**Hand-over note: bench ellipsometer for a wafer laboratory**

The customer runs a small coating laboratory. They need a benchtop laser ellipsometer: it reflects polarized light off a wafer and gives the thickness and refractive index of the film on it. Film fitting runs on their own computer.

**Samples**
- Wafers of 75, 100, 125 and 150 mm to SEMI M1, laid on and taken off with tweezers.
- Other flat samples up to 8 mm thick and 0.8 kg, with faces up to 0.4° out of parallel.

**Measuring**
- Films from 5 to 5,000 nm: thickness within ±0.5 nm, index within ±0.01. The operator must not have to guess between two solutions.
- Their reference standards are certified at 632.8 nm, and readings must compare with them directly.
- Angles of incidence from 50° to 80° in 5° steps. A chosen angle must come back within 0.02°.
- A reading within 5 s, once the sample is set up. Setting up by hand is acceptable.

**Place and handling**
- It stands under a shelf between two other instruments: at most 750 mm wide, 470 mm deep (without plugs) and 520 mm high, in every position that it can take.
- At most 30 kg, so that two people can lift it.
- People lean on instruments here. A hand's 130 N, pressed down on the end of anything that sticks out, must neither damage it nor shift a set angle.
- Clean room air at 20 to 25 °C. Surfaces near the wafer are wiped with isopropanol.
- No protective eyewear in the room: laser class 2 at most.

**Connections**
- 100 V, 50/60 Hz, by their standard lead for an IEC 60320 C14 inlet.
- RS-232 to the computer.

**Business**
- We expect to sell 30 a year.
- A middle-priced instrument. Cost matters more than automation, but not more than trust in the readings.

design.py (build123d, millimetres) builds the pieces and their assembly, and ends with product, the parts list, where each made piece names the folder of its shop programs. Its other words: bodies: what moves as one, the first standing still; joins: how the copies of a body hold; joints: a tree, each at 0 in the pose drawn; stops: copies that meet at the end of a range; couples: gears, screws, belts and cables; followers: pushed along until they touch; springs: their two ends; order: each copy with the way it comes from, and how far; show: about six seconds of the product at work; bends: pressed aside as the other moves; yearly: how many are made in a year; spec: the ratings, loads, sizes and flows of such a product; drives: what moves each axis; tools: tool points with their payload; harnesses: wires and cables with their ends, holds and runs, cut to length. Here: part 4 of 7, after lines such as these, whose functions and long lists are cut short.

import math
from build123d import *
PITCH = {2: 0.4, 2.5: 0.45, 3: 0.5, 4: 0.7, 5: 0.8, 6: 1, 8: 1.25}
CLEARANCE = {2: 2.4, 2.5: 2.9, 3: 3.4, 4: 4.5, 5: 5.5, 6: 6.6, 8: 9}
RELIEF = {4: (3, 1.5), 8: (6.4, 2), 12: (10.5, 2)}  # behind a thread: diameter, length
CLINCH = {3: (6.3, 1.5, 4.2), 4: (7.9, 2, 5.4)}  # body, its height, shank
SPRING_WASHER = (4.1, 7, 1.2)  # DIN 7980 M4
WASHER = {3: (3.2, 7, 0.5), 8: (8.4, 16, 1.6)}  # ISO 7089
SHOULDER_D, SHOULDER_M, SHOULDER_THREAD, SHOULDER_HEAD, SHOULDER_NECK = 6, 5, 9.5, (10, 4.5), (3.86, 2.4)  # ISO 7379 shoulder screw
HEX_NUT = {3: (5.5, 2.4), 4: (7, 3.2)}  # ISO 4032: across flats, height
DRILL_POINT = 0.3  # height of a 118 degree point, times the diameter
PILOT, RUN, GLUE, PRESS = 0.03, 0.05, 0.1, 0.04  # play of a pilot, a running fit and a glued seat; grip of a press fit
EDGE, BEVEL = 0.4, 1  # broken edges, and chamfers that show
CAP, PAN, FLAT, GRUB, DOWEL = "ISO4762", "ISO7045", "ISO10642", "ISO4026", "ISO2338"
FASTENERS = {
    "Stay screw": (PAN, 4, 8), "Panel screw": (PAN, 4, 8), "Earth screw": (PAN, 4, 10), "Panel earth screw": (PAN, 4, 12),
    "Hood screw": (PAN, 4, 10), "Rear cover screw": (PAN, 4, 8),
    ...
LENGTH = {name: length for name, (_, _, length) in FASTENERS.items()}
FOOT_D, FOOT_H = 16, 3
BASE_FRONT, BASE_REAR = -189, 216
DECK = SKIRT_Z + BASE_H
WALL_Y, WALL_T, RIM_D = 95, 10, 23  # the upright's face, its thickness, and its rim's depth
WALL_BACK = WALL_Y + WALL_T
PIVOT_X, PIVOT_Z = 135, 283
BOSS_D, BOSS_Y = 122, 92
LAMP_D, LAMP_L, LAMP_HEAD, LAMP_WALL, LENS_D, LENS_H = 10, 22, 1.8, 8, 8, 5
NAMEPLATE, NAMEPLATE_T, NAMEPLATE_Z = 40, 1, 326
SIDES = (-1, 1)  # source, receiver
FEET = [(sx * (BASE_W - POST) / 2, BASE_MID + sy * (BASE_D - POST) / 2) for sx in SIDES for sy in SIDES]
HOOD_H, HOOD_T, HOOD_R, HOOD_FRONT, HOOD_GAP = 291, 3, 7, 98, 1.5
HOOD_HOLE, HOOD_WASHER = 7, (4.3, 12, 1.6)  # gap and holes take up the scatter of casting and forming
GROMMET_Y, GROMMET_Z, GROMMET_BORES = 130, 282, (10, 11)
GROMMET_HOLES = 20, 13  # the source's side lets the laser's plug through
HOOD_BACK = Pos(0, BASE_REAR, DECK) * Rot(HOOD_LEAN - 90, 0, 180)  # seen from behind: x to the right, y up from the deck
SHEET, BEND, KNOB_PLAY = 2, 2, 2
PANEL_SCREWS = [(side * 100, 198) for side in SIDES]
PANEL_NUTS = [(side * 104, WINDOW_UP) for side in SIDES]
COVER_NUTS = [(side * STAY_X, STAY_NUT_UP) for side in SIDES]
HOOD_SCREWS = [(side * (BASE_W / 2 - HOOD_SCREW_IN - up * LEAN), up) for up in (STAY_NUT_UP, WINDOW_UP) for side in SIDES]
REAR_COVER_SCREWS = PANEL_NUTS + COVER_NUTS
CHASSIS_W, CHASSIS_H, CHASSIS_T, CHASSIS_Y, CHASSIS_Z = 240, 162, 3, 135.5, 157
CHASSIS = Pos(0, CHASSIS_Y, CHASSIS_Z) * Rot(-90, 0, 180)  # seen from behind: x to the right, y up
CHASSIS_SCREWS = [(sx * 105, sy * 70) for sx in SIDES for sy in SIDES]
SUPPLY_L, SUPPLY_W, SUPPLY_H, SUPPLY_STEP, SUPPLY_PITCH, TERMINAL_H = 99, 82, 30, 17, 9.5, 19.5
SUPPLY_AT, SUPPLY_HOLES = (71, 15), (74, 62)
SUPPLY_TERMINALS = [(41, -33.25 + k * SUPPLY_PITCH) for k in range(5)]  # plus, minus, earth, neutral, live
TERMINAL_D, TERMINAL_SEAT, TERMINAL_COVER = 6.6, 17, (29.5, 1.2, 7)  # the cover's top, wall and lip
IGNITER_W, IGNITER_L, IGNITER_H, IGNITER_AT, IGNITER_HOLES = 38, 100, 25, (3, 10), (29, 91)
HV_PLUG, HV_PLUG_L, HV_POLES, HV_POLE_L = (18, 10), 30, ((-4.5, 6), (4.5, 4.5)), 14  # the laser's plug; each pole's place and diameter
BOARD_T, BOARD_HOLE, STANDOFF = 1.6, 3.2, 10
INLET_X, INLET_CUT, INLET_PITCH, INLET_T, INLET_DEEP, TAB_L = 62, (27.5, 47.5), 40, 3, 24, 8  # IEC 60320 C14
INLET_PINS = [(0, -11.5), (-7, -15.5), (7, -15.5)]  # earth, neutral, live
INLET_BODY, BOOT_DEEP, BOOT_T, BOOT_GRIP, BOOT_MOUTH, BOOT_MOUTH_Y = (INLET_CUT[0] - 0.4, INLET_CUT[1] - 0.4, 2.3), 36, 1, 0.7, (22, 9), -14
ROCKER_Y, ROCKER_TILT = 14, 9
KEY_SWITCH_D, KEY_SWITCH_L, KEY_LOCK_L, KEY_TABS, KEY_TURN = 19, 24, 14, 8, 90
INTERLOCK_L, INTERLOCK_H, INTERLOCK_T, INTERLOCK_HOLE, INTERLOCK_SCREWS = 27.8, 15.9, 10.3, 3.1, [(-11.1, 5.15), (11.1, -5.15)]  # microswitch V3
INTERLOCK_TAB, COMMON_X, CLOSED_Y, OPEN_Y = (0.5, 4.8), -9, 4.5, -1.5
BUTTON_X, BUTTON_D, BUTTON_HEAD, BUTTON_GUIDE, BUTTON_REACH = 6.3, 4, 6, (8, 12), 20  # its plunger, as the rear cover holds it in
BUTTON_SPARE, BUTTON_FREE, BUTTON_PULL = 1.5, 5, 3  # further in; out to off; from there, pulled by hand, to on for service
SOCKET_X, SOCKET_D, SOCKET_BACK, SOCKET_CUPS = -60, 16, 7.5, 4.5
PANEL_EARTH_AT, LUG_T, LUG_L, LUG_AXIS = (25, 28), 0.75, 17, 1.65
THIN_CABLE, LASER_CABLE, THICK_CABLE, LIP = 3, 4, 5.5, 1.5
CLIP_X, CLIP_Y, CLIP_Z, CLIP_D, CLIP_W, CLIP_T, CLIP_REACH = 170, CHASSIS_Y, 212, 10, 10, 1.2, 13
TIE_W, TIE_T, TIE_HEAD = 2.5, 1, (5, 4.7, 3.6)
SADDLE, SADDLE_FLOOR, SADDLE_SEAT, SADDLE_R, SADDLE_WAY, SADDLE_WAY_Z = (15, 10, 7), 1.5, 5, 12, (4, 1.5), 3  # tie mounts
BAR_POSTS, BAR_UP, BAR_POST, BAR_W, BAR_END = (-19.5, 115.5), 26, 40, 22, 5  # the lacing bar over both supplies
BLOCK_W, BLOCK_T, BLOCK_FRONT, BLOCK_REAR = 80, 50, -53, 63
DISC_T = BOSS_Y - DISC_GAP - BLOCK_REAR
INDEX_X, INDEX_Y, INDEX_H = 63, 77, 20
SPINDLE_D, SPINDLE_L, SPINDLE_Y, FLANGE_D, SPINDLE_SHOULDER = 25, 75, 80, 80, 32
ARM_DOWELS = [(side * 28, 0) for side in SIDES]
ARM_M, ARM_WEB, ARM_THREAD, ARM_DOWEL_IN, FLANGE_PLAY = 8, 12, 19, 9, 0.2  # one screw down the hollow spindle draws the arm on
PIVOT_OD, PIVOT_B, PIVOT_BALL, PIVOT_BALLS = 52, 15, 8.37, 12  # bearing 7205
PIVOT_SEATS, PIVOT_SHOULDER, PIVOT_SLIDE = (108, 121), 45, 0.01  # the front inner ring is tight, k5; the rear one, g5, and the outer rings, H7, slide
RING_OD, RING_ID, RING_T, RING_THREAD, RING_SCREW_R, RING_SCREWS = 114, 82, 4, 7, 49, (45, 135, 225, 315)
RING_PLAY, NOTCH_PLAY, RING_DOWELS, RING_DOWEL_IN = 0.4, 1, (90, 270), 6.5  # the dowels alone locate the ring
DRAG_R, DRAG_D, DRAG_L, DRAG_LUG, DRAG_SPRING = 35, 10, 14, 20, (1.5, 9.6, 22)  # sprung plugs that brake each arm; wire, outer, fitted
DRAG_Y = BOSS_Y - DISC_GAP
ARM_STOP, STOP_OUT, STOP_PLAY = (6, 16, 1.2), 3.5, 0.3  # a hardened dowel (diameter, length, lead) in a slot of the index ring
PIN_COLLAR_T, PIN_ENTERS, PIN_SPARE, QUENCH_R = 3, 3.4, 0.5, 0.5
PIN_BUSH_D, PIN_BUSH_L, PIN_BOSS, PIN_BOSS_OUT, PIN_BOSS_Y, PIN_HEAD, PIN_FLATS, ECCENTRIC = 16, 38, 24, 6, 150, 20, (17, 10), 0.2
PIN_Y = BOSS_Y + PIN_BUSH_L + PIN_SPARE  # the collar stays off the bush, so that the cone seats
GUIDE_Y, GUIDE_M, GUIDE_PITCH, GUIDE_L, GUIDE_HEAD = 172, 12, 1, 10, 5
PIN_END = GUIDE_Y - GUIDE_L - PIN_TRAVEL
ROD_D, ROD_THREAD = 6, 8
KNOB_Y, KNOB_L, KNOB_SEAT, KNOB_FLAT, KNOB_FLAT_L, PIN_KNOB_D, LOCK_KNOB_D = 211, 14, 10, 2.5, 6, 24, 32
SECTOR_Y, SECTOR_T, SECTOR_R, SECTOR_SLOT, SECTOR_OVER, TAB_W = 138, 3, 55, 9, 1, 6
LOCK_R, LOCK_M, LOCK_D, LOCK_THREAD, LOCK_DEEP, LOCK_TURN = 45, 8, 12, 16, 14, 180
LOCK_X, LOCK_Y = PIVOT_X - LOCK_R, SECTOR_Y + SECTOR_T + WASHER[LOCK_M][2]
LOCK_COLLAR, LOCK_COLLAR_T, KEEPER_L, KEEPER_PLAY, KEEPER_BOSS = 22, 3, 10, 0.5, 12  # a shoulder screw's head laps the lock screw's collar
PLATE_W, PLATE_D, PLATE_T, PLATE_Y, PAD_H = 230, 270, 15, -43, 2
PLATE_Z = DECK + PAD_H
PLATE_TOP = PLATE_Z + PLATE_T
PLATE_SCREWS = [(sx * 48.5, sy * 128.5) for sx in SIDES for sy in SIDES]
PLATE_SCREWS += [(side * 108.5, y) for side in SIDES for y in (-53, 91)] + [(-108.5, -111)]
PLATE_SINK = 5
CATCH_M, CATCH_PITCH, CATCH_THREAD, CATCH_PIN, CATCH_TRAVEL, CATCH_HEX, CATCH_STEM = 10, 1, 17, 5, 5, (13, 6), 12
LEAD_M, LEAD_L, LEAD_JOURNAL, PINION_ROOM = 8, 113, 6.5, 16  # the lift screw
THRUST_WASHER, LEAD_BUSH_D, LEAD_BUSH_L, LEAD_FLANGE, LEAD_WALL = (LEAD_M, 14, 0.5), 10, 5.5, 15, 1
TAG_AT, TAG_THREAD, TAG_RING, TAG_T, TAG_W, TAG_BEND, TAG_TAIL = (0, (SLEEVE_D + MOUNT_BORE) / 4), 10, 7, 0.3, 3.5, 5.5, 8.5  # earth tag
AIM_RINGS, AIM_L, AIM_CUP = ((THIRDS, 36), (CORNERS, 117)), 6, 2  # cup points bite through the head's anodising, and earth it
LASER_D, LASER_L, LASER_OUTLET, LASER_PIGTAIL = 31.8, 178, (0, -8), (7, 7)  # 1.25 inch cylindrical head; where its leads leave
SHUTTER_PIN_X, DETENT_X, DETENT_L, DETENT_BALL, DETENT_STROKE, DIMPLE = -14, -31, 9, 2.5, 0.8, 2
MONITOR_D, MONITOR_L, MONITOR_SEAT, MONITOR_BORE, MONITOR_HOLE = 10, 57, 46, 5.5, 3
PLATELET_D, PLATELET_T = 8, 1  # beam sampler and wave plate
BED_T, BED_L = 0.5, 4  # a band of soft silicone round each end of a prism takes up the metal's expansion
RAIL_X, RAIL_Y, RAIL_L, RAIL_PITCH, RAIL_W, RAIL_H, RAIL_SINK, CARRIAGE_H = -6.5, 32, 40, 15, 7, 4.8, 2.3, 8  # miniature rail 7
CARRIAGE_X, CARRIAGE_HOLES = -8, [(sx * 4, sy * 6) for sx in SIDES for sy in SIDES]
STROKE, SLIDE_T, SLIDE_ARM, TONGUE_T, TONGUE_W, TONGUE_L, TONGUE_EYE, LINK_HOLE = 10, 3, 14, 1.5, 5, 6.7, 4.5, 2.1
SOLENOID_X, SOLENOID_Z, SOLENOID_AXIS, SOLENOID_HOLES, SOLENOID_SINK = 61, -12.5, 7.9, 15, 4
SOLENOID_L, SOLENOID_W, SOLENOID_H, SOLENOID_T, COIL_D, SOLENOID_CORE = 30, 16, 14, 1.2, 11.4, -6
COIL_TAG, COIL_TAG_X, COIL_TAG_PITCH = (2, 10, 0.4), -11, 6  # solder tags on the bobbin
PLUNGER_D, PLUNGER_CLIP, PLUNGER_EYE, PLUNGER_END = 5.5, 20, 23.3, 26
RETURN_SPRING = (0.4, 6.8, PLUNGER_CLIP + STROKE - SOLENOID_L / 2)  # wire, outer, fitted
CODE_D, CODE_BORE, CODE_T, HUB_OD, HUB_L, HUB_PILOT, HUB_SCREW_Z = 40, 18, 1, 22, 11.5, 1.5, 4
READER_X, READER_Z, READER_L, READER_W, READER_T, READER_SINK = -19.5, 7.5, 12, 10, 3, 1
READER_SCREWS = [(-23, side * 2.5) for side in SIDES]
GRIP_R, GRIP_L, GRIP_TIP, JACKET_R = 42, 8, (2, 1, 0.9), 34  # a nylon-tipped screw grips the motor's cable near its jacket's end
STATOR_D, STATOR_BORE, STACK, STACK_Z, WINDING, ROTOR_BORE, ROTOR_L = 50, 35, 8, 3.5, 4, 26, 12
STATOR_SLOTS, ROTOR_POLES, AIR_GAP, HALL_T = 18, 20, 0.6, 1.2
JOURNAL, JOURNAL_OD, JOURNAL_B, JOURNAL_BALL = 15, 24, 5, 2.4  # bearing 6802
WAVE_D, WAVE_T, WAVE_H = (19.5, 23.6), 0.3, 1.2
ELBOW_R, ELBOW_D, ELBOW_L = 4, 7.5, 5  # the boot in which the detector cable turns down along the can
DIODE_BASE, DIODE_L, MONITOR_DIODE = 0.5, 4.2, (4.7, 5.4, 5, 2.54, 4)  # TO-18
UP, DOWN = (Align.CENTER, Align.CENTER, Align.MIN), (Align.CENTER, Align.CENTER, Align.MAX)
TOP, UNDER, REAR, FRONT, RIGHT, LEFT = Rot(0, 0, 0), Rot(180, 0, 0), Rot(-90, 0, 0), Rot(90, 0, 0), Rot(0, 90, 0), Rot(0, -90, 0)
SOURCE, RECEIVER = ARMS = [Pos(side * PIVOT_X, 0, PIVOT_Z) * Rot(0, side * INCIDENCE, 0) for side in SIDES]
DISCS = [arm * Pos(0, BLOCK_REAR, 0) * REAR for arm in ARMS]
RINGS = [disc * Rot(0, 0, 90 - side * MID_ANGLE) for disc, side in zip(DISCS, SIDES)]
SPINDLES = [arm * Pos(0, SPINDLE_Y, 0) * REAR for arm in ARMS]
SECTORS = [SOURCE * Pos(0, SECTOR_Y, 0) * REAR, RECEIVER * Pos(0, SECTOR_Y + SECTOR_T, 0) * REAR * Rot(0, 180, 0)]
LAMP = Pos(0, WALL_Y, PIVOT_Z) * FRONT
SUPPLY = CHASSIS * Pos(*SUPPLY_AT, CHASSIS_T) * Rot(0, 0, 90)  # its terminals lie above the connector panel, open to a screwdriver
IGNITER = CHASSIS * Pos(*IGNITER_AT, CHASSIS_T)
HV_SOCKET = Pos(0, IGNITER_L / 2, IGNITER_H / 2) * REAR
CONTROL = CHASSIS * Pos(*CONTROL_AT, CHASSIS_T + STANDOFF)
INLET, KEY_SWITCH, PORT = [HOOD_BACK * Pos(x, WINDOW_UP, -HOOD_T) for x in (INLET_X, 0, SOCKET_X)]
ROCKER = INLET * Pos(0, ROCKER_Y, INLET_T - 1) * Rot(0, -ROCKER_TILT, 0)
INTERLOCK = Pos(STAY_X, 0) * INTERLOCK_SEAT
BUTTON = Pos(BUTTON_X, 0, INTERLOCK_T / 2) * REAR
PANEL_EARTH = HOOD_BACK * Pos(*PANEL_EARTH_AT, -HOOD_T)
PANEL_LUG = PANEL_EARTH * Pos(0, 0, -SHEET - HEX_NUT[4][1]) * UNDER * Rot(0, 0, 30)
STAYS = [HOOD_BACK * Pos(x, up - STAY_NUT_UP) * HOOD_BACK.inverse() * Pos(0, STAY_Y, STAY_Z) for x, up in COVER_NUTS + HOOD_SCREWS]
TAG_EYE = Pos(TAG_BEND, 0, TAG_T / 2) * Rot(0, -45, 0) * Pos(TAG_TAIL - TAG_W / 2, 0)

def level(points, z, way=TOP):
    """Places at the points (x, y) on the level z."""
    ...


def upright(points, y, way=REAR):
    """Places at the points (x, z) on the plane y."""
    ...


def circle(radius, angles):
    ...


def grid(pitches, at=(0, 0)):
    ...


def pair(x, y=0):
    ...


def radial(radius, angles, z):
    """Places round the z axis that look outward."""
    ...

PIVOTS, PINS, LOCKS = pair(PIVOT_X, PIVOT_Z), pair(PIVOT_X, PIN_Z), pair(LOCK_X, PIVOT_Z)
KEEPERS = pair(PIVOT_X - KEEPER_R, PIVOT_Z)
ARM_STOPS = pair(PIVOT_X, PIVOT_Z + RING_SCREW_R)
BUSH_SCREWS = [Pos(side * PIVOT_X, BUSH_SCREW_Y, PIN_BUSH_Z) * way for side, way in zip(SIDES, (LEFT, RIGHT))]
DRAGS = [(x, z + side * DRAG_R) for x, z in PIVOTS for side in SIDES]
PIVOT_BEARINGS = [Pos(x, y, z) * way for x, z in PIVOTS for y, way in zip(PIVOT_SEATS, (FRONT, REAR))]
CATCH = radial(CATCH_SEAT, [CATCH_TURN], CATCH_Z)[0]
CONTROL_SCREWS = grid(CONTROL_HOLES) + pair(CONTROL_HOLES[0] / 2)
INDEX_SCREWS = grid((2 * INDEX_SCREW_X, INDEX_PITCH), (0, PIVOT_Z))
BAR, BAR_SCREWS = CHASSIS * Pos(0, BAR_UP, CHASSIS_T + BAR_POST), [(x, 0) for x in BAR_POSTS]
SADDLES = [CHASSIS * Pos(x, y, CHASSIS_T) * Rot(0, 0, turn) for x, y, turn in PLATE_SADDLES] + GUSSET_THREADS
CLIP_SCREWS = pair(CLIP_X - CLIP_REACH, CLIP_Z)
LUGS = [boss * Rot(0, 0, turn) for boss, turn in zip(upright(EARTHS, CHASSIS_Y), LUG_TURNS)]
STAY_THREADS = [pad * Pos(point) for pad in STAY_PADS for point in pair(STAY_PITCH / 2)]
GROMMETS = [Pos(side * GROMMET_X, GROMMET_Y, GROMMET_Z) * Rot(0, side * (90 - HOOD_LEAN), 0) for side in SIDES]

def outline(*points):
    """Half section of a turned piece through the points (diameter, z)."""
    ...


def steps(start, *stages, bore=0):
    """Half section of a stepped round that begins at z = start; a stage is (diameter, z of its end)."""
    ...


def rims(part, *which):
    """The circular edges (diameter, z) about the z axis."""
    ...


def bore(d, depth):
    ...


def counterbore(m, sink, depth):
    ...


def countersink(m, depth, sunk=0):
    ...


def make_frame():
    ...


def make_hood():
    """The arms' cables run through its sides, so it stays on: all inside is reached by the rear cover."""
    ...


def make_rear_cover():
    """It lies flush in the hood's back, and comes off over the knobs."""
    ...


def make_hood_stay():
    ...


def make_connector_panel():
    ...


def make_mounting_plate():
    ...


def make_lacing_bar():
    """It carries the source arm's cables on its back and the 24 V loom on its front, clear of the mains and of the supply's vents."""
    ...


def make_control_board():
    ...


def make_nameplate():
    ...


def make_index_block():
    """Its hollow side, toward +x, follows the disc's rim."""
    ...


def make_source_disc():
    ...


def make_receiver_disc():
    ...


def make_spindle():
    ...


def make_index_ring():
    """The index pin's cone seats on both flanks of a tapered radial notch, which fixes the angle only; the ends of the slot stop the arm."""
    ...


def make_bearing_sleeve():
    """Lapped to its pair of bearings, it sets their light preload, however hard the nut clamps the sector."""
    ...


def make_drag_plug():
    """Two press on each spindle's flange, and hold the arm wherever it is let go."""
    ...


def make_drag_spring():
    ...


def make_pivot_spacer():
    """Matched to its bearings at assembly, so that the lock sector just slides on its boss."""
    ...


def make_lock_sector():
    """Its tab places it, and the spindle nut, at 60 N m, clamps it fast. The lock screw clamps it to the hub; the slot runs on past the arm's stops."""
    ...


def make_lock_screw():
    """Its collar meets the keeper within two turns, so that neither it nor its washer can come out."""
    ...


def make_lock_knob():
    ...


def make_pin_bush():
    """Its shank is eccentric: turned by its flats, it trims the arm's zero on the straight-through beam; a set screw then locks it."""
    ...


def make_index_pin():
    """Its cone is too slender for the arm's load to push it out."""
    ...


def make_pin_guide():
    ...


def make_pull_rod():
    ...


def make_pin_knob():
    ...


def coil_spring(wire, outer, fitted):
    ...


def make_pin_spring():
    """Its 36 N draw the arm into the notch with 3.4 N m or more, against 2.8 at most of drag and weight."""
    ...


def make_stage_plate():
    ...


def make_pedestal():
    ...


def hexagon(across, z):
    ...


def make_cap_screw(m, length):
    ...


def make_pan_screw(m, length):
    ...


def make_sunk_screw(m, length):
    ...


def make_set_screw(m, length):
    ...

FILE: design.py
def make_aiming_screw():
    with BuildPart() as screw:
        revolve(outline((0, 0), (4, 0), (4, 1 - AIM_L), (AIM_CUP + EDGE, -AIM_L), (AIM_CUP, -AIM_L), (0, DRILL_POINT * AIM_CUP - AIM_L)))
        extrude(hexagon(2, 0), -2, mode=Mode.SUBTRACT)
    return screw.part


def make_dowel(d, length):
    with BuildPart() as pin:
        Cylinder(d / 2, length, align=UP)
        chamfer(pin.edges().filter_by(GeomType.CIRCLE), d / 10)
    return pin.part


def make_hard_dowel(d, length, lead):
    """ISO 8734; the end that goes in first stands on z = 0."""
    with BuildPart() as pin:
        revolve(outline((0, 0), (d - 2 * lead * math.tan(math.radians(15)), 0), (d, lead), (d, length), (0, length)))
        fillet(rims(pin, (d, length)), 0.08 * d)
    return pin.part


def make_spring_pin(d, length, wall):
    """ISO 8752, as fitted; the end that is struck lies on z = 0."""
    with BuildPart() as pin:
        revolve(steps(-length, (d, 0), bore=d - 2 * wall))
        chamfer(rims(pin, (d, 0), (d, -length)), wall / 2)
        Box(0.12 * d, d, length, align=(Align.CENTER, Align.MAX, Align.MAX), mode=Mode.SUBTRACT)
    return pin.part


def make_fastener(name):
    standard, *sizes = FASTENERS[name]
    return {CAP: make_cap_screw, PAN: make_pan_screw, FLAT: make_sunk_screw, GRUB: make_set_screw, DOWEL: make_dowel}[standard](*sizes)


def make_washer(inner, outer, thickness):
    with BuildPart() as washer:
        revolve(steps(0, (outer, thickness), bore=inner))
    return washer.part


def make_wave_washer():
    wave = (WAVE_H - WAVE_T) / 2
    turn = range(0, 360, 10)
    crests = [wave + wave * math.cos(math.radians(3 * angle)) for angle in turn]
    inner, outer = (Edge.make_spline([(*at, z) for at, z in zip(circle(d / 2, turn), crests)], periodic=True) for d in WAVE_D)
    with BuildPart() as washer:
        extrude(Face.make_surface_from_curves(inner, outer), WAVE_T, dir=(0, 0, 1))
    return washer.part


def make_clinch_nut(m):
    body, high, shank = CLINCH[m]
    with BuildPart() as nut:
        revolve(steps(-0.9, (shank, 0), (body, high), bore=m))
    return nut.part


def make_e_clip(groove, outer, thickness):
    """It opens toward +y."""
    with BuildPart() as clip:
        with BuildSketch():
            Circle(outer / 2)
            Circle(groove / 2, mode=Mode.SUBTRACT)
            Rectangle(0.8 * groove, outer, align=(Align.CENTER, Align.MIN), mode=Mode.SUBTRACT)
        extrude(amount=thickness)
    return clip.part


def make_nut(thread, across, high, z=0):
    with BuildPart() as nut:
        extrude(hexagon(across, z), high)
        Hole(thread / 2)
    return nut.part


def make_panel_nut(thread, across, panel):
    """It stands on a panel whose far face is z = 0."""
    return make_nut(thread, across, 2, panel)


def make_spindle_nut():
    with BuildPart() as nut:
        revolve(steps(0, (33, 0.5), (38, 12), bore=SPINDLE_D))
        with PolarLocations(38 / 2, 4):
            Box(4, 5, 12, align=UP, mode=Mode.SUBTRACT)
    return nut.part

def make_shoulder_screw(length):
    """The end of its shoulder lies on z = 0."""
    (head, high), (neck, neck_l), d, m = SHOULDER_HEAD, SHOULDER_NECK, SHOULDER_D, SHOULDER_M
    with BuildPart() as screw:
        revolve(steps(-SHOULDER_THREAD, (m, -neck_l), (neck, 0), (d, length - 2), (0.94 * d, length), (head, length + high)))
        for rim, width in (((head, length + high), EDGE), ((d, 0), 0.03 * d), ((m, -SHOULDER_THREAD), 0.6 * PITCH[m])):
            chamfer(rims(screw, rim), width)
        extrude(hexagon(3, length + high), -2.4, mode=Mode.SUBTRACT)
    return screw.part


def make_standoff(length=STANDOFF):
    with BuildPart() as standoff:
        extrude(Rot(0, 0, 90) * hexagon(5.5, 0), length)
        Cylinder(3 / 2, 6, align=DOWN)
        with Locations((0, 0, length)):
            bore(3, 6)
    return standoff.part


def make_ball(d, z=0):
    with BuildPart() as ball, Locations((0, 0, z)):
        Sphere(d / 2)
    return ball.part


def make_foot():
    with BuildPart() as foot:
        Cone(FOOT_D / 2 - 1.3, FOOT_D / 2, FOOT_H, align=DOWN)
    return foot.part


def make_grommet(hole, inner, panel, slit=False):
    """z = 0 lies on the panel's outside; a slit one opens to go round a cable that has its plug."""
    with BuildPart() as grommet:
        revolve(steps(-panel - LIP, (hole + 2 * LIP, -panel), (hole, 0), (hole + 2 * LIP, LIP), bore=inner))
        fillet(rims(grommet, (hole + 2 * LIP, LIP), (hole + 2 * LIP, -panel - LIP)), 1)
        if slit:
            Box(hole, 0.1, 4 * panel, align=(Align.MIN, Align.CENTER, Align.CENTER), mode=Mode.SUBTRACT)
    return grommet.part


def make_elbow_grommet(hole, inner, panel):
    """Moulded onto the end of the cable's jacket, which leaves toward +x, and bonded light-tight into its hole; only the cores take the bend."""
    with BuildPart() as grommet:
        add(make_grommet(hole, inner, panel))
        with BuildLine(Plane.XZ) as path:
            CenterArc((ELBOW_R, 0), ELBOW_R, 180, -90)
            Line((ELBOW_R, ELBOW_R), (ELBOW_R + ELBOW_L, ELBOW_R))
        for d, mode in ((ELBOW_D, Mode.ADD), (inner, Mode.SUBTRACT)):
            with BuildSketch():
                Circle(d / 2)
            sweep(path=path.wire(), mode=mode)
    return grommet.part


def make_cable_clip():
    middle, outer = CLIP_T + CLIP_D / 2, CLIP_D / 2 + CLIP_T
    with BuildPart() as clip:
        with BuildSketch(Plane.XZ):
            Rectangle(CLIP_REACH + 5, 2 * CLIP_T, align=Align.MIN)
            with Locations((0, middle)):
                Circle(outer)
                Circle(CLIP_D / 2, mode=Mode.SUBTRACT)
        extrude(amount=CLIP_W / 2, both=True)
        with Locations((CLIP_REACH, 0)):
            Hole(4.4 / 2)
    return clip.part


def make_tie_mount():
    """The wires lie along y in its hollow; the tie passes through both ends, over the screw's head."""
    length, width, high = SADDLE
    with BuildPart() as mount:
        with BuildSketch():
            RectangleRounded(length, width, 1.5)
        extrude(amount=high)
        with Locations(upright([(0, SADDLE_SEAT + SADDLE_R)], width / 2)):
            bore(2 * SADDLE_R, width)
        with Locations((0, 0, SADDLE_WAY_Z)):
            Box(length, *SADDLE_WAY, align=UP, mode=Mode.SUBTRACT)
        with Locations((0, 0, high)):
            counterbore(3, high - SADDLE_FLOOR, high)
    return mount.part


def make_earth_lug():
    with BuildPart() as lug:
        Cylinder(4, LUG_T, align=UP)
        Box(9, 3.3, LUG_T, align=(Align.MIN, Align.CENTER, Align.MIN))
        with Locations(Pos(LUG_L, 0, LUG_AXIS) * RIGHT):
            Cylinder(4.3 / 2, 10, align=DOWN)
            bore(2.4, 7)
        Hole(4.3 / 2)
    return lug.part


def make_earth_tag():
    with BuildPart() as tag:
        Cylinder(TAG_RING / 2, TAG_T, align=UP)
        Box(TAG_BEND, TAG_W, TAG_T, align=(Align.MIN, Align.CENTER, Align.MIN))
        Hole(4.3 / 2)
        with Locations(TAG_EYE):
            Box(TAG_TAIL - TAG_W / 2, TAG_W, TAG_T, align=(Align.MAX, Align.CENTER, Align.CENTER))
            Cylinder(TAG_W / 2, TAG_T)
            Cylinder(1.6 / 2, TAG_T, mode=Mode.SUBTRACT)
    return tag.part


def make_cable_tie(cable):
    """Closed round a cable that runs along y; its tail is cut flush."""
    outer, (length, _, high) = cable / 2 + TIE_T, TIE_HEAD
    with BuildPart() as tie:
        with Locations((TIE_T / 2 - outer, 0, -(cable + high) / 2)):
            Box(*TIE_HEAD)
            fillet(tie.edges().filter_by(Axis.Z), length / 5)
            fillet(tie.faces().sort_by(Axis.Z)[0].edges(), TIE_T / 3)
            Box(2 * TIE_T, TIE_W + 0.6, high, mode=Mode.SUBTRACT)
            Box(TIE_T, TIE_W, high)
        with BuildSketch(Plane.XZ):
            for radius, mode in ((outer, Mode.ADD), (cable / 2, Mode.SUBTRACT)):
                Circle(radius, mode=mode)
                Rectangle(radius, radius, align=Align.MAX, mode=mode)
        extrude(amount=TIE_W / 2, both=True)
    return tie.part


def make_grip_screw():
    """The end of its nylon tip lies on z = 0."""
    tip, out, sunk = GRIP_TIP
    with BuildPart() as screw:
        revolve(steps(out, (4, GRIP_L)))
        chamfer(screw.edges().filter_by(GeomType.CIRCLE), 0.6 * PITCH[4])
        revolve(steps(out, (tip, out + sunk)), mode=Mode.SUBTRACT)
        extrude(hexagon(2, GRIP_L), -2.5, mode=Mode.SUBTRACT)
    return screw.part


def make_grip_tip():
    d, out, sunk = GRIP_TIP
    with BuildPart() as tip:
        Cylinder(d / 2, out + sunk, align=UP)
        chamfer(rims(tip, (d, 0)), 0.16)
    return tip.part


# ================================================================ bearings, guides and drives
def make_pivot_outer_ring():
    """Its back, with the high shoulder, lies on z = 0."""
    mean = (SPINDLE_D + PIVOT_OD) / 2
    with BuildPart() as ring:
        revolve(steps(0, (PIVOT_OD, PIVOT_B)))
        chamfer(ring.edges().filter_by(GeomType.CIRCLE), 1)
        revolve(steps(0, (mean + 0.4 * PIVOT_BALL, PIVOT_B / 2), (mean + 0.94 * PIVOT_BALL, PIVOT_B)), mode=Mode.SUBTRACT)
        with Locations((0, 0, PIVOT_B / 2)):
            Torus(mean / 2, 0.52 * PIVOT_BALL, mode=Mode.SUBTRACT)
    return ring.part


def make_pivot_inner_ring():
    """With its balls and cage."""
    mean = (SPINDLE_D + PIVOT_OD) / 2
    with BuildPart() as ring:
        revolve(steps(0, (mean - 0.6 * PIVOT_BALL, PIVOT_B), bore=SPINDLE_D))
        chamfer(rims(ring, (SPINDLE_D, 0), (SPINDLE_D, PIVOT_B)), 1)
        revolve(steps(1, (mean + 2, PIVOT_B - 1), bore=mean - 2))
        with Locations((0, 0, PIVOT_B / 2)), PolarLocations(mean / 2, PIVOT_BALLS):
            Sphere(PIVOT_BALL / 2)
    return ring.part


def make_journal_outer_ring():
    mean = (JOURNAL + JOURNAL_OD) / 2
    with BuildPart() as ring:
        revolve(steps(0, (JOURNAL_OD, JOURNAL_B), bore=mean + 1.6))
        chamfer(rims(ring, (JOURNAL_OD, 0), (JOURNAL_OD, JOURNAL_B)), 0.3)
        with Locations((0, 0, JOURNAL_B / 2)):
            Torus(mean / 2, JOURNAL_BALL / 2 + 0.02, mode=Mode.SUBTRACT)
    return ring.part


def make_journal_inner_ring():
    """With the ring of its balls."""
    mean = (JOURNAL + JOURNAL_OD) / 2
    with BuildPart() as ring:
        revolve(steps(0, (mean - 1.6, JOURNAL_B), bore=JOURNAL))
        with Locations((0, 0, JOURNAL_B / 2)):
            Torus(mean / 2, JOURNAL_BALL / 2)
    return ring.part


def make_flanged_bush():
    """The flange's underside lies on z = 0."""
    end = LEAD_WALL - LEAD_BUSH_L
    with BuildPart() as bush:
        revolve(steps(end, (LEAD_BUSH_D, 0), (LEAD_FLANGE, LEAD_WALL), bore=LEAD_M))
        chamfer(rims(bush, (LEAD_BUSH_D, end)), 0.3)
        fillet(rims(bush, (LEAD_M, LEAD_WALL)), 0.9 * LEAD_WALL)
    return bush.part


def make_catch_body():
    across, high = CATCH_HEX
    with BuildPart() as body:
        Cylinder(CATCH_M / 2, CATCH_THREAD, align=DOWN)
        chamfer(rims(body, (CATCH_M, -CATCH_THREAD)), 0.6 * CATCH_PITCH)
        extrude(hexagon(across, 0), high)
        Hole(CATCH_PIN / 2 + PILOT)
    return body.part


def make_catch_pin():
    """A spring inside the body holds it out. Its knob is screwed on after a deep socket has tightened the body."""
    tip, end = -CATCH_THREAD - CATCH_TRAVEL, CATCH_STEM + ROD_THREAD
    with BuildPart() as pin:
        neck, relief = RELIEF[4]
        revolve(steps(tip, (CATCH_PIN, CATCH_STEM), (neck, CATCH_STEM + relief), (4, end)))
        chamfer(rims(pin, (CATCH_PIN, tip), (4, end)), EDGE)
    return pin.part


def make_motor_windings():
    """An end winding on either side of the stack."""
    with BuildPart() as windings:
        for z in (-WINDING, STACK):
            revolve(steps(z, (STATOR_D - 3.2, z + WINDING), bore=STATOR_BORE + 2.6))
        ends = windings.edges().filter_by(GeomType.CIRCLE).group_by(Axis.Z)
        chamfer(ends[0] + ends[-1], 1.2)
        with Locations((0, 0, -WINDING), (0, 0, STACK + WINDING)), PolarLocations((STATOR_D + STATOR_BORE) / 4, STATOR_SLOTS):
            Box(7, 0.8, 1.5 * WINDING, mode=Mode.SUBTRACT)
    return windings.part


def make_motor_sensors():
    """A half ring on the upper winding, from which three Hall sensors reach down to the magnets."""
    with BuildPart() as board:
        revolve(Rot(0, 0, -90) * steps(STACK + WINDING, (STATOR_D - 3.8, STACK + WINDING + HALL_T), bore=STATOR_BORE + 0.8), revolution_arc=180)
        with Locations([Rot(0, 0, k * 240 / ROTOR_POLES) * Pos(STATOR_BORE / 2 + 0.65, 0, STACK + 0.2) for k in (-1, 0, 1)]):
            Box(1, 2.8, WINDING + 0.8, align=UP)
    return board.part


def make_motor_stator():
    with BuildPart() as stator:
        revolve(steps(0, (STATOR_D, STACK), bore=STATOR_BORE))
        with PolarLocations(STATOR_BORE / 2, STATOR_SLOTS):
            Box(2.4, 1.2, STACK, align=UP, mode=Mode.SUBTRACT)
    return stator.part


def make_motor_rotor():
    with BuildPart() as rotor:
        revolve(steps((STACK - ROTOR_L) / 2, (STATOR_BORE - 2 * AIR_GAP, (STACK + ROTOR_L) / 2), bore=ROTOR_BORE))
        with Locations((0, 0, STACK / 2)), PolarLocations(STATOR_BORE / 2 - AIR_GAP, ROTOR_POLES):
            Box(4.3, 0.5, ROTOR_L, mode=Mode.SUBTRACT)
    return rotor.part


def make_code_wheel():
    return make_washer(CODE_BORE, CODE_D, CODE_T)


def make_encoder_reader():
    """z = 0 lies on its holder's tongue; it reads the wheel across a gap of 1."""
    with BuildPart() as reader:
        with Locations((READER_X, 0)):
            Box(READER_L, READER_W, READER_T, align=UP)
        with Locations(level(READER_SCREWS, READER_T)):
            bore(CLEARANCE[2], READER_T)
            bore(4, READER_SINK)
    return reader.part


def rail_section(play):
    side, waist = RAIL_W / 2 + play, RAIL_W / 2 - 0.6 + play
    half = [(side, -play), (side, 2.2), (waist, 2.8), (waist, 3.3), (side, 3.8), (side, RAIL_H + play)]
    with BuildSketch(Plane.YZ) as section:
        Polygon(*half, *[(-y, z) for y, z in reversed(half)], align=None)
    return section.sketch


def make_rail():
    with BuildPart() as rail:
        extrude(rail_section(0), RAIL_L / 2, both=True)
        with Locations((0, 0, RAIL_H)), GridLocations(RAIL_PITCH, 0, RAIL_L // RAIL_PITCH + 1, 1):
            CounterBoreHole(CLEARANCE[2] / 2, 4.2 / 2, RAIL_SINK)
    return rail.part


def make_carriage():
    with BuildPart() as carriage:
        with Locations((0, 0, 1.5)):
            Box(13.5, 17, CARRIAGE_H - 1.5, align=UP)
            Box(22.5, 16.5, CARRIAGE_H - 1.8, align=UP)
        extrude(rail_section(RUN), RAIL_L / 2, both=True, mode=Mode.SUBTRACT)
        with Locations(level(CARRIAGE_HOLES, CARRIAGE_H)):
            bore(2, 2.5)
    return carriage.part


def make_solenoid():
    """Frame and coil; the base lies on z = 0 and the plunger comes out toward +x."""
    with BuildPart() as solenoid:
        Box(SOLENOID_L, SOLENOID_W, SOLENOID_H, align=UP)
        with Locations((0, 0, SOLENOID_T)):
            Box(SOLENOID_L - 2 * SOLENOID_T, SOLENOID_W, SOLENOID_H, align=UP, mode=Mode.SUBTRACT)
        with Locations(level(pair(SOLENOID_HOLES / 2), SOLENOID_T)):
            bore(3, SOLENOID_T)
        with Locations([(COIL_TAG_X, 0, SOLENOID_AXIS + side * COIL_TAG_PITCH / 2) for side in SIDES]):
            Box(*COIL_TAG, align=(Align.CENTER, Align.MAX, Align.CENTER))
        with Locations(Pos(SOLENOID_L / 2, 0, SOLENOID_AXIS) * RIGHT):
            Cylinder(COIL_D / 2, SOLENOID_L, align=DOWN)
            bore(PLUNGER_D + 0.2, SOLENOID_L / 2 - SOLENOID_CORE)
    return solenoid.part


def make_plunger():
    """Along z, in the solenoid's measure when it is drawn in."""
    with BuildPart() as plunger:
        revolve(steps(SOLENOID_CORE, (PLUNGER_D, PLUNGER_CLIP), (PLUNGER_D + 3.2, PLUNGER_CLIP + 0.6), (PLUNGER_D, PLUNGER_END)))
        with Locations((0, 0, PLUNGER_END)):
            Box(PLUNGER_D, TONGUE_T + 0.15, 5, align=DOWN, mode=Mode.SUBTRACT)
        with Locations(upright([(0, PLUNGER_EYE)], PLUNGER_D / 2)):
            bore(2, PLUNGER_D)
    return plunger.part


def make_return_spring():
    """With the slide's weight it pulls back by 0.45 N parked and 1.85 N in the beam."""
    return coil_spring(*RETURN_SPRING)


def make_detent_body():
    with BuildPart() as body:
        Cylinder(4 / 2, DETENT_L, align=DOWN)
        chamfer(body.edges().filter_by(GeomType.CIRCLE), 0.3)
        bore(DETENT_BALL + 0.1, 5.5)
        with Locations((0, 0, -DETENT_L)):
            Box(4, 0.6, 0.7, align=UP, mode=Mode.SUBTRACT)
    return body.part


# ================================================================ optics
def make_laser_head():
    """The beam leaves at z = 0, the cable at the far end."""
    with BuildPart() as head:
        Cylinder(LASER_D / 2, LASER_L, align=UP)
        chamfer(head.edges().filter_by(GeomType.CIRCLE), 0.5)
        with Locations(UNDER):
            bore(3, 3)
    return head.part


def make_prism(side, length):
    with BuildPart() as prism:
        Box(side, side, length, align=UP)
    return prism.part


def make_platelet(d, thickness):
    with BuildPart() as platelet:
        Cylinder(d / 2, thickness, align=UP)
    return platelet.part


def make_wave_plate():
    """Its flat marks the fast axis."""
    with BuildPart() as plate:
        Cylinder(PLATELET_D / 2, PLATELET_T, align=UP)
        split(bisect_by=Plane.YZ.offset(PLATELET_D / 2 - EDGE), keep=Keep.BOTTOM)
    return plate.part


def make_prism_bed(side):
    with BuildPart() as bed:
        Box(side + 2 * BED_T, side + 2 * BED_T, BED_L, align=UP)
        Box(side, side, BED_L, align=UP, mode=Mode.SUBTRACT)
    return bed.part


def make_photodiode(can, flange, length, pitch, leads):
    """The can looks toward -z; its flange stands on z = 0."""
    with BuildPart() as diode:
        revolve(steps(-length, (can, 0), (flange, DIODE_BASE)))
        with Locations(pair(pitch / 2)):
            Cylinder(0.45 / 2, leads, align=UP)
    return diode.part


def make_cable_bush(length):
    """Bonded to its cable and into its hole, it takes the pull and keeps the light out."""
    with BuildPart() as bush:
        revolve(steps(-length, (MONITOR_BORE, 0), (MONITOR_BORE + 2, LIP), bore=THIN_CABLE))
        fillet(rims(bush, (MONITOR_BORE + 2, LIP)), 1)
    return bush.part


# ================================================================ electric units
def make_power_supply():
    """The base lies on z = 0, the terminals toward +x."""
    (x, first), (_, last) = SUPPLY_TERMINALS[0], SUPPLY_TERMINALS[-1]
    with BuildPart() as supply:
        Box(SUPPLY_L, SUPPLY_W, 3, align=UP)
        with Locations((-SUPPLY_STEP / 2, 0)):
            Box(SUPPLY_L - SUPPLY_STEP, SUPPLY_W, SUPPLY_H, align=UP)
        with Locations((-SUPPLY_STEP / 2, 0, SUPPLY_H)), GridLocations(8, 8, 8, 8):
            bore(5, 1)
        with Locations((x - 1, (first + last) / 2)):
            Box(SUPPLY_STEP - 2, last - first + SUPPLY_PITCH, TERMINAL_SEAT, align=UP)
            with GridLocations(0, SUPPLY_PITCH, 1, len(SUPPLY_TERMINALS) + 1):
                Box(SUPPLY_STEP - 2, 1.5, SUPPLY_H - 5, align=UP)
        with Locations(SUPPLY_TERMINALS):
            Cylinder(TERMINAL_D / 2, TERMINAL_H, align=UP)
        with Locations(level(grid(SUPPLY_HOLES), 0, UNDER)):
            bore(3, 2)
    return supply.part


def make_terminal_cover():
    """The power supply's own; the wires go in under its lip."""
    (_, first), (_, last), (top, wall, lip) = SUPPLY_TERMINALS[0], SUPPLY_TERMINALS[-1], TERMINAL_COVER
    with BuildPart() as cover, Locations((SUPPLY_L / 2, (first + last) / 2, top)):
        for length, high in ((SUPPLY_STEP, wall), (wall, lip)):
            Box(length, last - first + SUPPLY_PITCH + 1.5, high, align=(Align.MAX, Align.CENTER, Align.MAX))
    return cover.part


def make_laser_supply():
    with BuildPart() as supply:
        with BuildSketch():
            RectangleRounded(IGNITER_W, IGNITER_L, 2)
            with Locations(grid(IGNITER_HOLES)):
                Circle(CLEARANCE[3] / 2, mode=Mode.SUBTRACT)
        extrude(amount=IGNITER_H)
        for x, d in HV_POLES:
            with Locations(HV_SOCKET * Pos(x, 0)):
                bore(d, HV_POLE_L + 1)
    return supply.part


def make_laser_plug():
    """It comes moulded onto the head's cable; its unlike, shrouded poles go in one way only."""
    with BuildPart() as plug:
        with BuildSketch():
            SlotOverall(*HV_PLUG)
        extrude(amount=HV_PLUG_L)
        fillet(plug.edges().group_by(Axis.Z)[-1], 2.5)
        for x, d in HV_POLES:
            with Locations((x, 0)):
                Cylinder(d / 2, HV_POLE_L, align=DOWN)
    return plug.part


def make_mains_inlet():
    """IEC 60320 C14 with fuse drawer and rocker; the flange lies on z = 0."""
    with BuildPart() as inlet:
        with BuildSketch():
            RectangleRounded(31, 51.5, 2)
            SlotCenterToCenter(INLET_PITCH, 10)
        extrude(amount=INLET_T)
        with BuildSketch():
            RectangleRounded(*INLET_BODY)
        extrude(amount=-INLET_DEEP)
        with BuildSketch(Plane.XY.offset(INLET_T)), Locations((0, -13.5)):
            Polygon((-12.3, -8.3), (12.3, -8.3), (12.3, 3.3), (7.3, 8.3), (-7.3, 8.3), (-12.3, 3.3), align=None)
        extrude(amount=-16.5, mode=Mode.SUBTRACT)
        with Locations(level(INLET_PINS, INLET_T / 2)):
            Box(2, 4, 15.5, align=DOWN)
        with Locations(level(INLET_PINS, -INLET_DEEP)):
            Box(0.8, 4.8, TAB_L, align=DOWN)
        with BuildSketch(Plane.XY.offset(INLET_T)):
            Rectangle(24, 8)
            Rectangle(23, 7, mode=Mode.SUBTRACT)
        extrude(amount=-1.5, mode=Mode.SUBTRACT)
        with Locations((0, ROCKER_Y, INLET_T)):
            Box(19.2, 13, 9, align=DOWN, mode=Mode.SUBTRACT)
        with Locations(level(pair(INLET_PITCH / 2), INLET_T)):
            countersink(3, INLET_T)
    return inlet.part


def make_inlet_boot():
    """Stretched over the inlet's back, it covers the live tabs."""
    wide, high, corner = INLET_BODY
    with BuildPart() as boot:
        for wall, deep, mode in ((BOOT_T, BOOT_DEEP, Mode.ADD), (-BOOT_GRIP, BOOT_DEEP - BOOT_T, Mode.SUBTRACT)):
            with BuildSketch(Plane.XY.offset(-SHEET)):
                RectangleRounded(wide + 2 * wall, high + 2 * wall, corner + wall)
            extrude(amount=SHEET - deep, mode=mode)
        with BuildSketch(Plane.XY.offset(-BOOT_DEEP)), Locations((0, BOOT_MOUTH_Y)):
            SlotOverall(*BOOT_MOUTH)
        extrude(amount=BOOT_T, mode=Mode.SUBTRACT)
    return boot.part


def make_mains_rocker():
    with BuildPart() as rocker:
        with BuildSketch(Plane.XZ):
            Polygon((-8.8, 3.2), (-8.2, -3), (8.2, -3), (8.8, 3.2), (0, 1.8), align=None)
        extrude(amount=6.4, both=True)
    return rocker.part


def make_key_switch():
    with BuildPart() as switch:
        revolve(steps(-KEY_LOCK_L, (KEY_SWITCH_D, 0), (KEY_SWITCH_D + 3, 3)))
        chamfer(rims(switch, (KEY_SWITCH_D + 3, 3)), 1)
        with Locations((0, 0, 3)):
            bore(12.1, 15)
    return switch.part


def make_contact_block():
    """Insulates the key switch's contacts and their tabs from the lock."""
    with BuildPart() as block:
        revolve(steps(-KEY_SWITCH_L, (KEY_SWITCH_D - 1.5, -KEY_LOCK_L)))
        with Locations(level(pair(KEY_TABS / 2), -KEY_SWITCH_L)):
            Box(0.5, 2.8, TAB_L, align=DOWN)
    return block.part


def make_switch_key():
    """The lock's barrel with the key in it."""
    with BuildPart() as key:
        revolve(steps(-12, (12, 3)))
        with BuildSketch(Plane.YZ):
            Rectangle(7, 14)
            with Locations((0, 13)):
                RectangleRounded(18, 14, 5)
                Circle(2, mode=Mode.SUBTRACT)
        extrude(amount=1, both=True)
    return key.part


def make_interlock_switch():
    """One side lies on z = 0; the plunger is toward +y."""
    (thin, wide), middle = INTERLOCK_TAB, INTERLOCK_T / 2
    with BuildPart() as switch:
        with BuildSketch():
            RectangleRounded(INTERLOCK_L, INTERLOCK_H, 1)
            with Locations(INTERLOCK_SCREWS):
                Circle(INTERLOCK_HOLE / 2, mode=Mode.SUBTRACT)
        extrude(amount=INTERLOCK_T)
        with Locations((COMMON_X, -(INTERLOCK_H + TAB_L) / 2, middle)):
            Box(thin, TAB_L, wide)
        with Locations([((INTERLOCK_L + TAB_L) / 2, y, middle) for y in (CLOSED_Y, OPEN_Y)]):
            Box(TAB_L, thin, wide)
        guide, reach = BUTTON_GUIDE
        with Locations(BUTTON * Pos(0, 0, reach)):
            Cylinder(guide / 2, reach, align=DOWN)
            bore(BUTTON_D + 2 * RUN, reach + BUTTON_SPARE)
    return switch.part


def make_interlock_plunger():
    """Along z. Pulled out by its head, it lets the laser run for service, until the rear cover pushes it in again."""
    with BuildPart() as plunger, Locations((0, 0, BUTTON_REACH - BUTTON_HEAD / 2)):
        Cylinder(BUTTON_D / 2, BUTTON_REACH - BUTTON_HEAD / 2, align=DOWN)
        Sphere(BUTTON_HEAD / 2)
    return plunger.part


def make_data_socket():
    """Its flange lies behind the panel, on z = 0."""
    with BuildPart() as socket:
        revolve(steps(-SOCKET_BACK, (SOCKET_D, -2.5), (19, 0), (SOCKET_D, 11.5)))
        with Locations((0, 0, 11.5)):
            bore(13.2, 10)
        with Locations(level([(0, 0)] + circle(3.8, [k * 360 / 7 for k in range(7)]), -SOCKET_BACK - SOCKET_CUPS)):
            Cylinder(0.5, 20, align=UP)
    return socket.part


def make_lamp_bezel():
    with BuildPart() as bezel:
        revolve(steps(-LAMP_L, (LAMP_D, 0), (LAMP_D + 2, LAMP_HEAD)))
        chamfer(rims(bezel, (LAMP_D + 2, LAMP_HEAD)), 0.8)
        with Locations((0, 0, LAMP_HEAD)):
            bore(LENS_D, LAMP_HEAD)
    return bezel.part


def make_lamp_lens():
    with BuildPart() as lens:
        Cylinder(LENS_D / 2, LENS_H, align=UP)
        fillet(rims(lens, (LENS_D, LENS_H)), 3)
    return lens.part


# ================================================================ assembly
def placed(piece, places, *bases):
    """Copies of a piece at the places, in each of the bases."""
    return [base * place * piece for base in bases or [TOP] for place in places]


def fastened(name, places, *bases):
    return placed(make_fastener(name), places, *bases)


def set_against(name, radius, angles, z, *bases):
    """Radial screws whose tips lie at the radius."""
    return fastened(name, radial(radius + LENGTH[name], angles, z), *bases)


def tied(cable, outlet, wall):
    """A tie on the cable, close behind the grommet in a wall, takes the pull."""
    return outlet * Pos(0, 0, -wall - LIP - TIE_HEAD[1] / 2) * FRONT * make_cable_tie(cable)


if __name__ == "__main__":
    assembly = Compound(children=[
        Pos(0, 0, 0) * make_frame(),  # Frame-1
        *placed(make_foot(), level(FEET, FOOT_H)),  # Foot
        Pos(0, WALL_Y, NAMEPLATE_Z) * FRONT * make_nameplate(),  # Nameplate-1
        LAMP * make_lamp_bezel(),  # Emission lamp-1
        LAMP * make_lamp_lens(),  # Lamp lens-1
        LAMP * UNDER * make_panel_nut(LAMP_D, 13, LAMP_WALL),  # Lamp nut-1
        Pos(0, HOOD_FRONT, DECK) * make_hood(),  # Hood-1
        *placed(make_washer(*HOOD_WASHER), level(HOOD_SCREWS, 0), HOOD_BACK),  # Hood washer
        *fastened("Hood screw", level(HOOD_SCREWS, HOOD_WASHER[2]), HOOD_BACK),  # Hood screw
        HOOD_BACK * Pos(0, 0, -HOOD_T) * make_rear_cover(),  # Rear cover-1
        *fastened("Rear cover screw", level(REAR_COVER_SCREWS, 0), HOOD_BACK),  # Rear cover screw
        *placed(make_clinch_nut(4), level(PANEL_NUTS, -HOOD_T - SHEET, UNDER), HOOD_BACK),  # Panel nut
        *placed(make_clinch_nut(4), level(COVER_NUTS + HOOD_SCREWS, -HOOD_T - SHEET, UNDER), HOOD_BACK),  # Stay nut
        GROMMETS[0] * make_grommet(GROMMET_HOLES[0], GROMMET_BORES[0], HOOD_T, slit=True),  # Split grommet-1
        GROMMETS[1] * make_grommet(GROMMET_HOLES[1], GROMMET_BORES[1], HOOD_T),  # Hood grommet-1
        *placed(make_hood_stay(), STAYS),  # Hood stay
        *fastened("Stay screw", [Pos(0, 0, SHEET)], *STAY_THREADS),  # Stay screw
        INTERLOCK * make_interlock_switch(),  # Interlock switch-1
        INTERLOCK * BUTTON * make_interlock_plunger(),  # Interlock plunger-1
        *fastened("Interlock screw", level(INTERLOCK_SCREWS, INTERLOCK_T), INTERLOCK),  # Interlock screw
        *placed(make_nut(3, *HEX_NUT[3]), level(INTERLOCK_SCREWS, -SHEET, UNDER), INTERLOCK),  # Interlock nut

        Pos(0, BASE_REAR, DECK) * make_connector_panel(),  # Connector panel-1
        *fastened("Panel screw", level(PANEL_SCREWS, DECK + SHEET)),  # Panel screw
        INLET * make_mains_inlet(),  # Mains inlet-1
        ROCKER * make_mains_rocker(),  # Mains rocker-1
        INLET * make_inlet_boot(),  # Inlet boot-1
        *fastened("Inlet screw", level(pair(INLET_PITCH / 2), INLET_T), INLET),  # Inlet screw

        *placed(make_clinch_nut(3), level(pair(INLET_PITCH / 2), -SHEET, UNDER), INLET),  # Inlet nut
        KEY_SWITCH * make_key_switch(),  # Key switch-1
        KEY_SWITCH * make_contact_block(),  # Contact block-1
        KEY_SWITCH * make_switch_key(),  # Switch key-1
        KEY_SWITCH * UNDER * make_panel_nut(KEY_SWITCH_D, 22, SHEET),  # Key switch nut-1
        PORT * Pos(0, 0, -SHEET) * make_data_socket(),  # Data socket-1
        PORT * Pos(0, 0, -SHEET) * make_panel_nut(SOCKET_D, 18, SHEET),  # Data socket nut-1
        *placed(make_earth_lug(), [*LUGS, PANEL_LUG]),  # Earth lug
        *placed(make_washer(*SPRING_WASHER), [Pos(0, 0, LUG_T)], *LUGS),  # Earth washer
        *fastened("Earth screw", [Pos(0, 0, LUG_T + SPRING_WASHER[2])], *LUGS),  # Earth screw
        PANEL_EARTH * make_fastener("Panel earth screw"),  # Panel earth screw-1
        PANEL_LUG * Pos(0, 0, LUG_T) * make_washer(*SPRING_WASHER),  # Panel earth washer-1
        *placed(make_nut(4, *HEX_NUT[4]), [UNDER, Pos(0, 0, LUG_T + SPRING_WASHER[2])], PANEL_LUG),  # Panel earth nut
        CHASSIS * make_mounting_plate(),  # Mounting plate-1
        *fastened("Mounting plate screw", level(CHASSIS_SCREWS, CHASSIS_T), CHASSIS),  # Mounting plate screw
        SUPPLY * make_power_supply(),  # Power supply-1
        SUPPLY * make_terminal_cover(),  # Terminal cover-1
        *placed(make_washer(*WASHER[3]), level(grid(SUPPLY_HOLES), -CHASSIS_T, UNDER), SUPPLY),  # Supply washer
        *fastened("Supply screw", level(grid(SUPPLY_HOLES), -CHASSIS_T - WASHER[3][2], UNDER), SUPPLY),  # Supply screw
        IGNITER * make_laser_supply(),  # Laser supply-1
        IGNITER * HV_SOCKET * make_laser_plug(),  # Laser plug-1
        *fastened("Laser supply screw", level(grid(IGNITER_HOLES), IGNITER_H), IGNITER),  # Laser supply screw
        *placed(make_standoff(), level(CONTROL_SCREWS, -STANDOFF), CONTROL),  # Control standoff
        CONTROL * make_control_board(),  # Control board-1
        *fastened("Control board screw", level(CONTROL_SCREWS, BOARD_T), CONTROL),  # Control board screw
        *placed(make_cable_clip(), [Pos(side * CLIP_X, CLIP_Y, CLIP_Z) * REAR * Rot(0, 0, 90 + side * 90) for side in SIDES]),  # Cable clip
        *fastened("Clip screw", upright(CLIP_SCREWS, CLIP_Y + 2 * CLIP_T)),  # Clip screw
        *placed(make_tie_mount(), SADDLES),  # Tie mount
        *fastened("Tie mount screw", [Pos(0, 0, SADDLE_FLOOR)], *SADDLES),  # Tie mount screw
        *placed(make_standoff(BAR_POST), level(BAR_SCREWS, -BAR_POST), BAR),  # Lacing bar post
        BAR * make_lacing_bar(),  # Lacing bar-1
        *fastened("Lacing bar screw", level(BAR_SCREWS, SHEET), BAR),  # Lacing bar screw

        *placed(make_index_block(), [Pos(side * INDEX_X, WALL_Y, PIVOT_Z) * FRONT * Rot(0, 0, 90 - side * 90) for side in SIDES]),  # Index block
        *fastened("Index block screw", upright(INDEX_SCREWS, WALL_BACK)),  # Index block screw
        *placed(make_hard_dowel(*ARM_STOP), upright(ARM_STOPS, BOSS_Y - STOP_OUT + ARM_STOP[1], FRONT)),  # Arm stop
        *placed(make_pivot_outer_ring(), PIVOT_BEARINGS),  # Pivot bearing outer ring
        *placed(make_pivot_inner_ring(), PIVOT_BEARINGS),  # Pivot bearing inner ring
        DISCS[0] * make_source_disc(),  # Source disc-1
        DISCS[1] * make_receiver_disc(),  # Receiver disc-1
        *placed(make_spindle(), SPINDLES),  # Spindle
        *placed(make_bearing_sleeve(), upright(PIVOTS, PIVOT_SEATS[0])),  # Bearing sleeve
        *placed(make_drag_plug(), upright(DRAGS, DRAG_Y)),  # Drag plug
        *placed(make_drag_spring(), upright(DRAGS, DRAG_Y + DRAG_L)),  # Drag spring
        *fastened("Arm screw", [Pos(0, 0, ARM_WEB)], *SPINDLES),  # Arm screw
        *fastened("Arm dowel", upright(ARM_DOWELS, BLOCK_REAR - ARM_DOWEL_IN), *ARMS),  # Arm dowel
        *placed(make_index_ring(), [Pos(0, 0, DISC_T - RING_T)], *RINGS),  # Index ring
        *fastened("Index ring screw", level(circle(RING_SCREW_R, RING_SCREWS), DISC_T), *RINGS),  # Index ring screw
        *fastened("Ring dowel", level(circle(RING_SCREW_R, RING_DOWELS), DISC_T - RING_T - RING_DOWEL_IN), *RINGS),  # Ring dowel
        *placed(make_pivot_spacer(), upright(PIVOTS, PIVOT_SEATS[1] + PIVOT_B)),  # Pivot spacer
        *placed(make_lock_sector(), SECTORS),  # Lock sector
        *placed(make_spindle_nut(), upright(PIVOTS, SECTOR_Y + SECTOR_T)),  # Spindle nut
        *placed(make_washer(*WASHER[LOCK_M]), upright(LOCKS, SECTOR_Y + SECTOR_T)),  # Lock washer
        *placed(make_lock_screw(), upright(LOCKS, LOCK_Y)),  # Lock screw
        *placed(make_shoulder_screw(KEEPER_L), upright(KEEPERS, SECTOR_Y)),  # Lock keeper
        *placed(make_lock_knob(), upright(LOCKS, KNOB_Y)),  # Lock knob
        *set_against("Knob set screw", KNOB_FLAT, [0], KNOB_SEAT / 2, *upright(LOCKS, KNOB_Y)),  # Knob set screw
        *placed(make_pin_bush(), upright(PINS, BOSS_Y)),  # Pin bush
        *fastened("Bush set screw", [Pos(0, 0, (PIN_BUSH_D - PILOT) / 2 + LENGTH["Bush set screw"])], *BUSH_SCREWS),  # Bush set screw
        *placed(make_index_pin(), upright(PINS, PIN_Y)),  # Index pin
        *placed(make_pin_spring(), upright(PINS, PIN_Y + PIN_COLLAR_T)),  # Pin spring
        *placed(make_pin_guide(), upright(PINS, GUIDE_Y)),  # Pin guide
        *placed(make_pull_rod(), upright(PINS, PIN_END)),  # Pull rod
        *placed(make_pin_knob(), upright(PINS, KNOB_Y) + [CATCH * Pos(0, 0, CATCH_STEM)]),  # Pin knob

        Pos(0, PLATE_Y, PLATE_Z) * make_stage_plate(),  # Stage plate-1
        *fastened("Stage plate screw", level(PLATE_SCREWS, PLATE_TOP - PLATE_SINK), Pos(0, PLATE_Y)),  # Stage plate screw
        Pos(0, 0, PLATE_TOP) * make_pedestal(),  # Pedestal-1
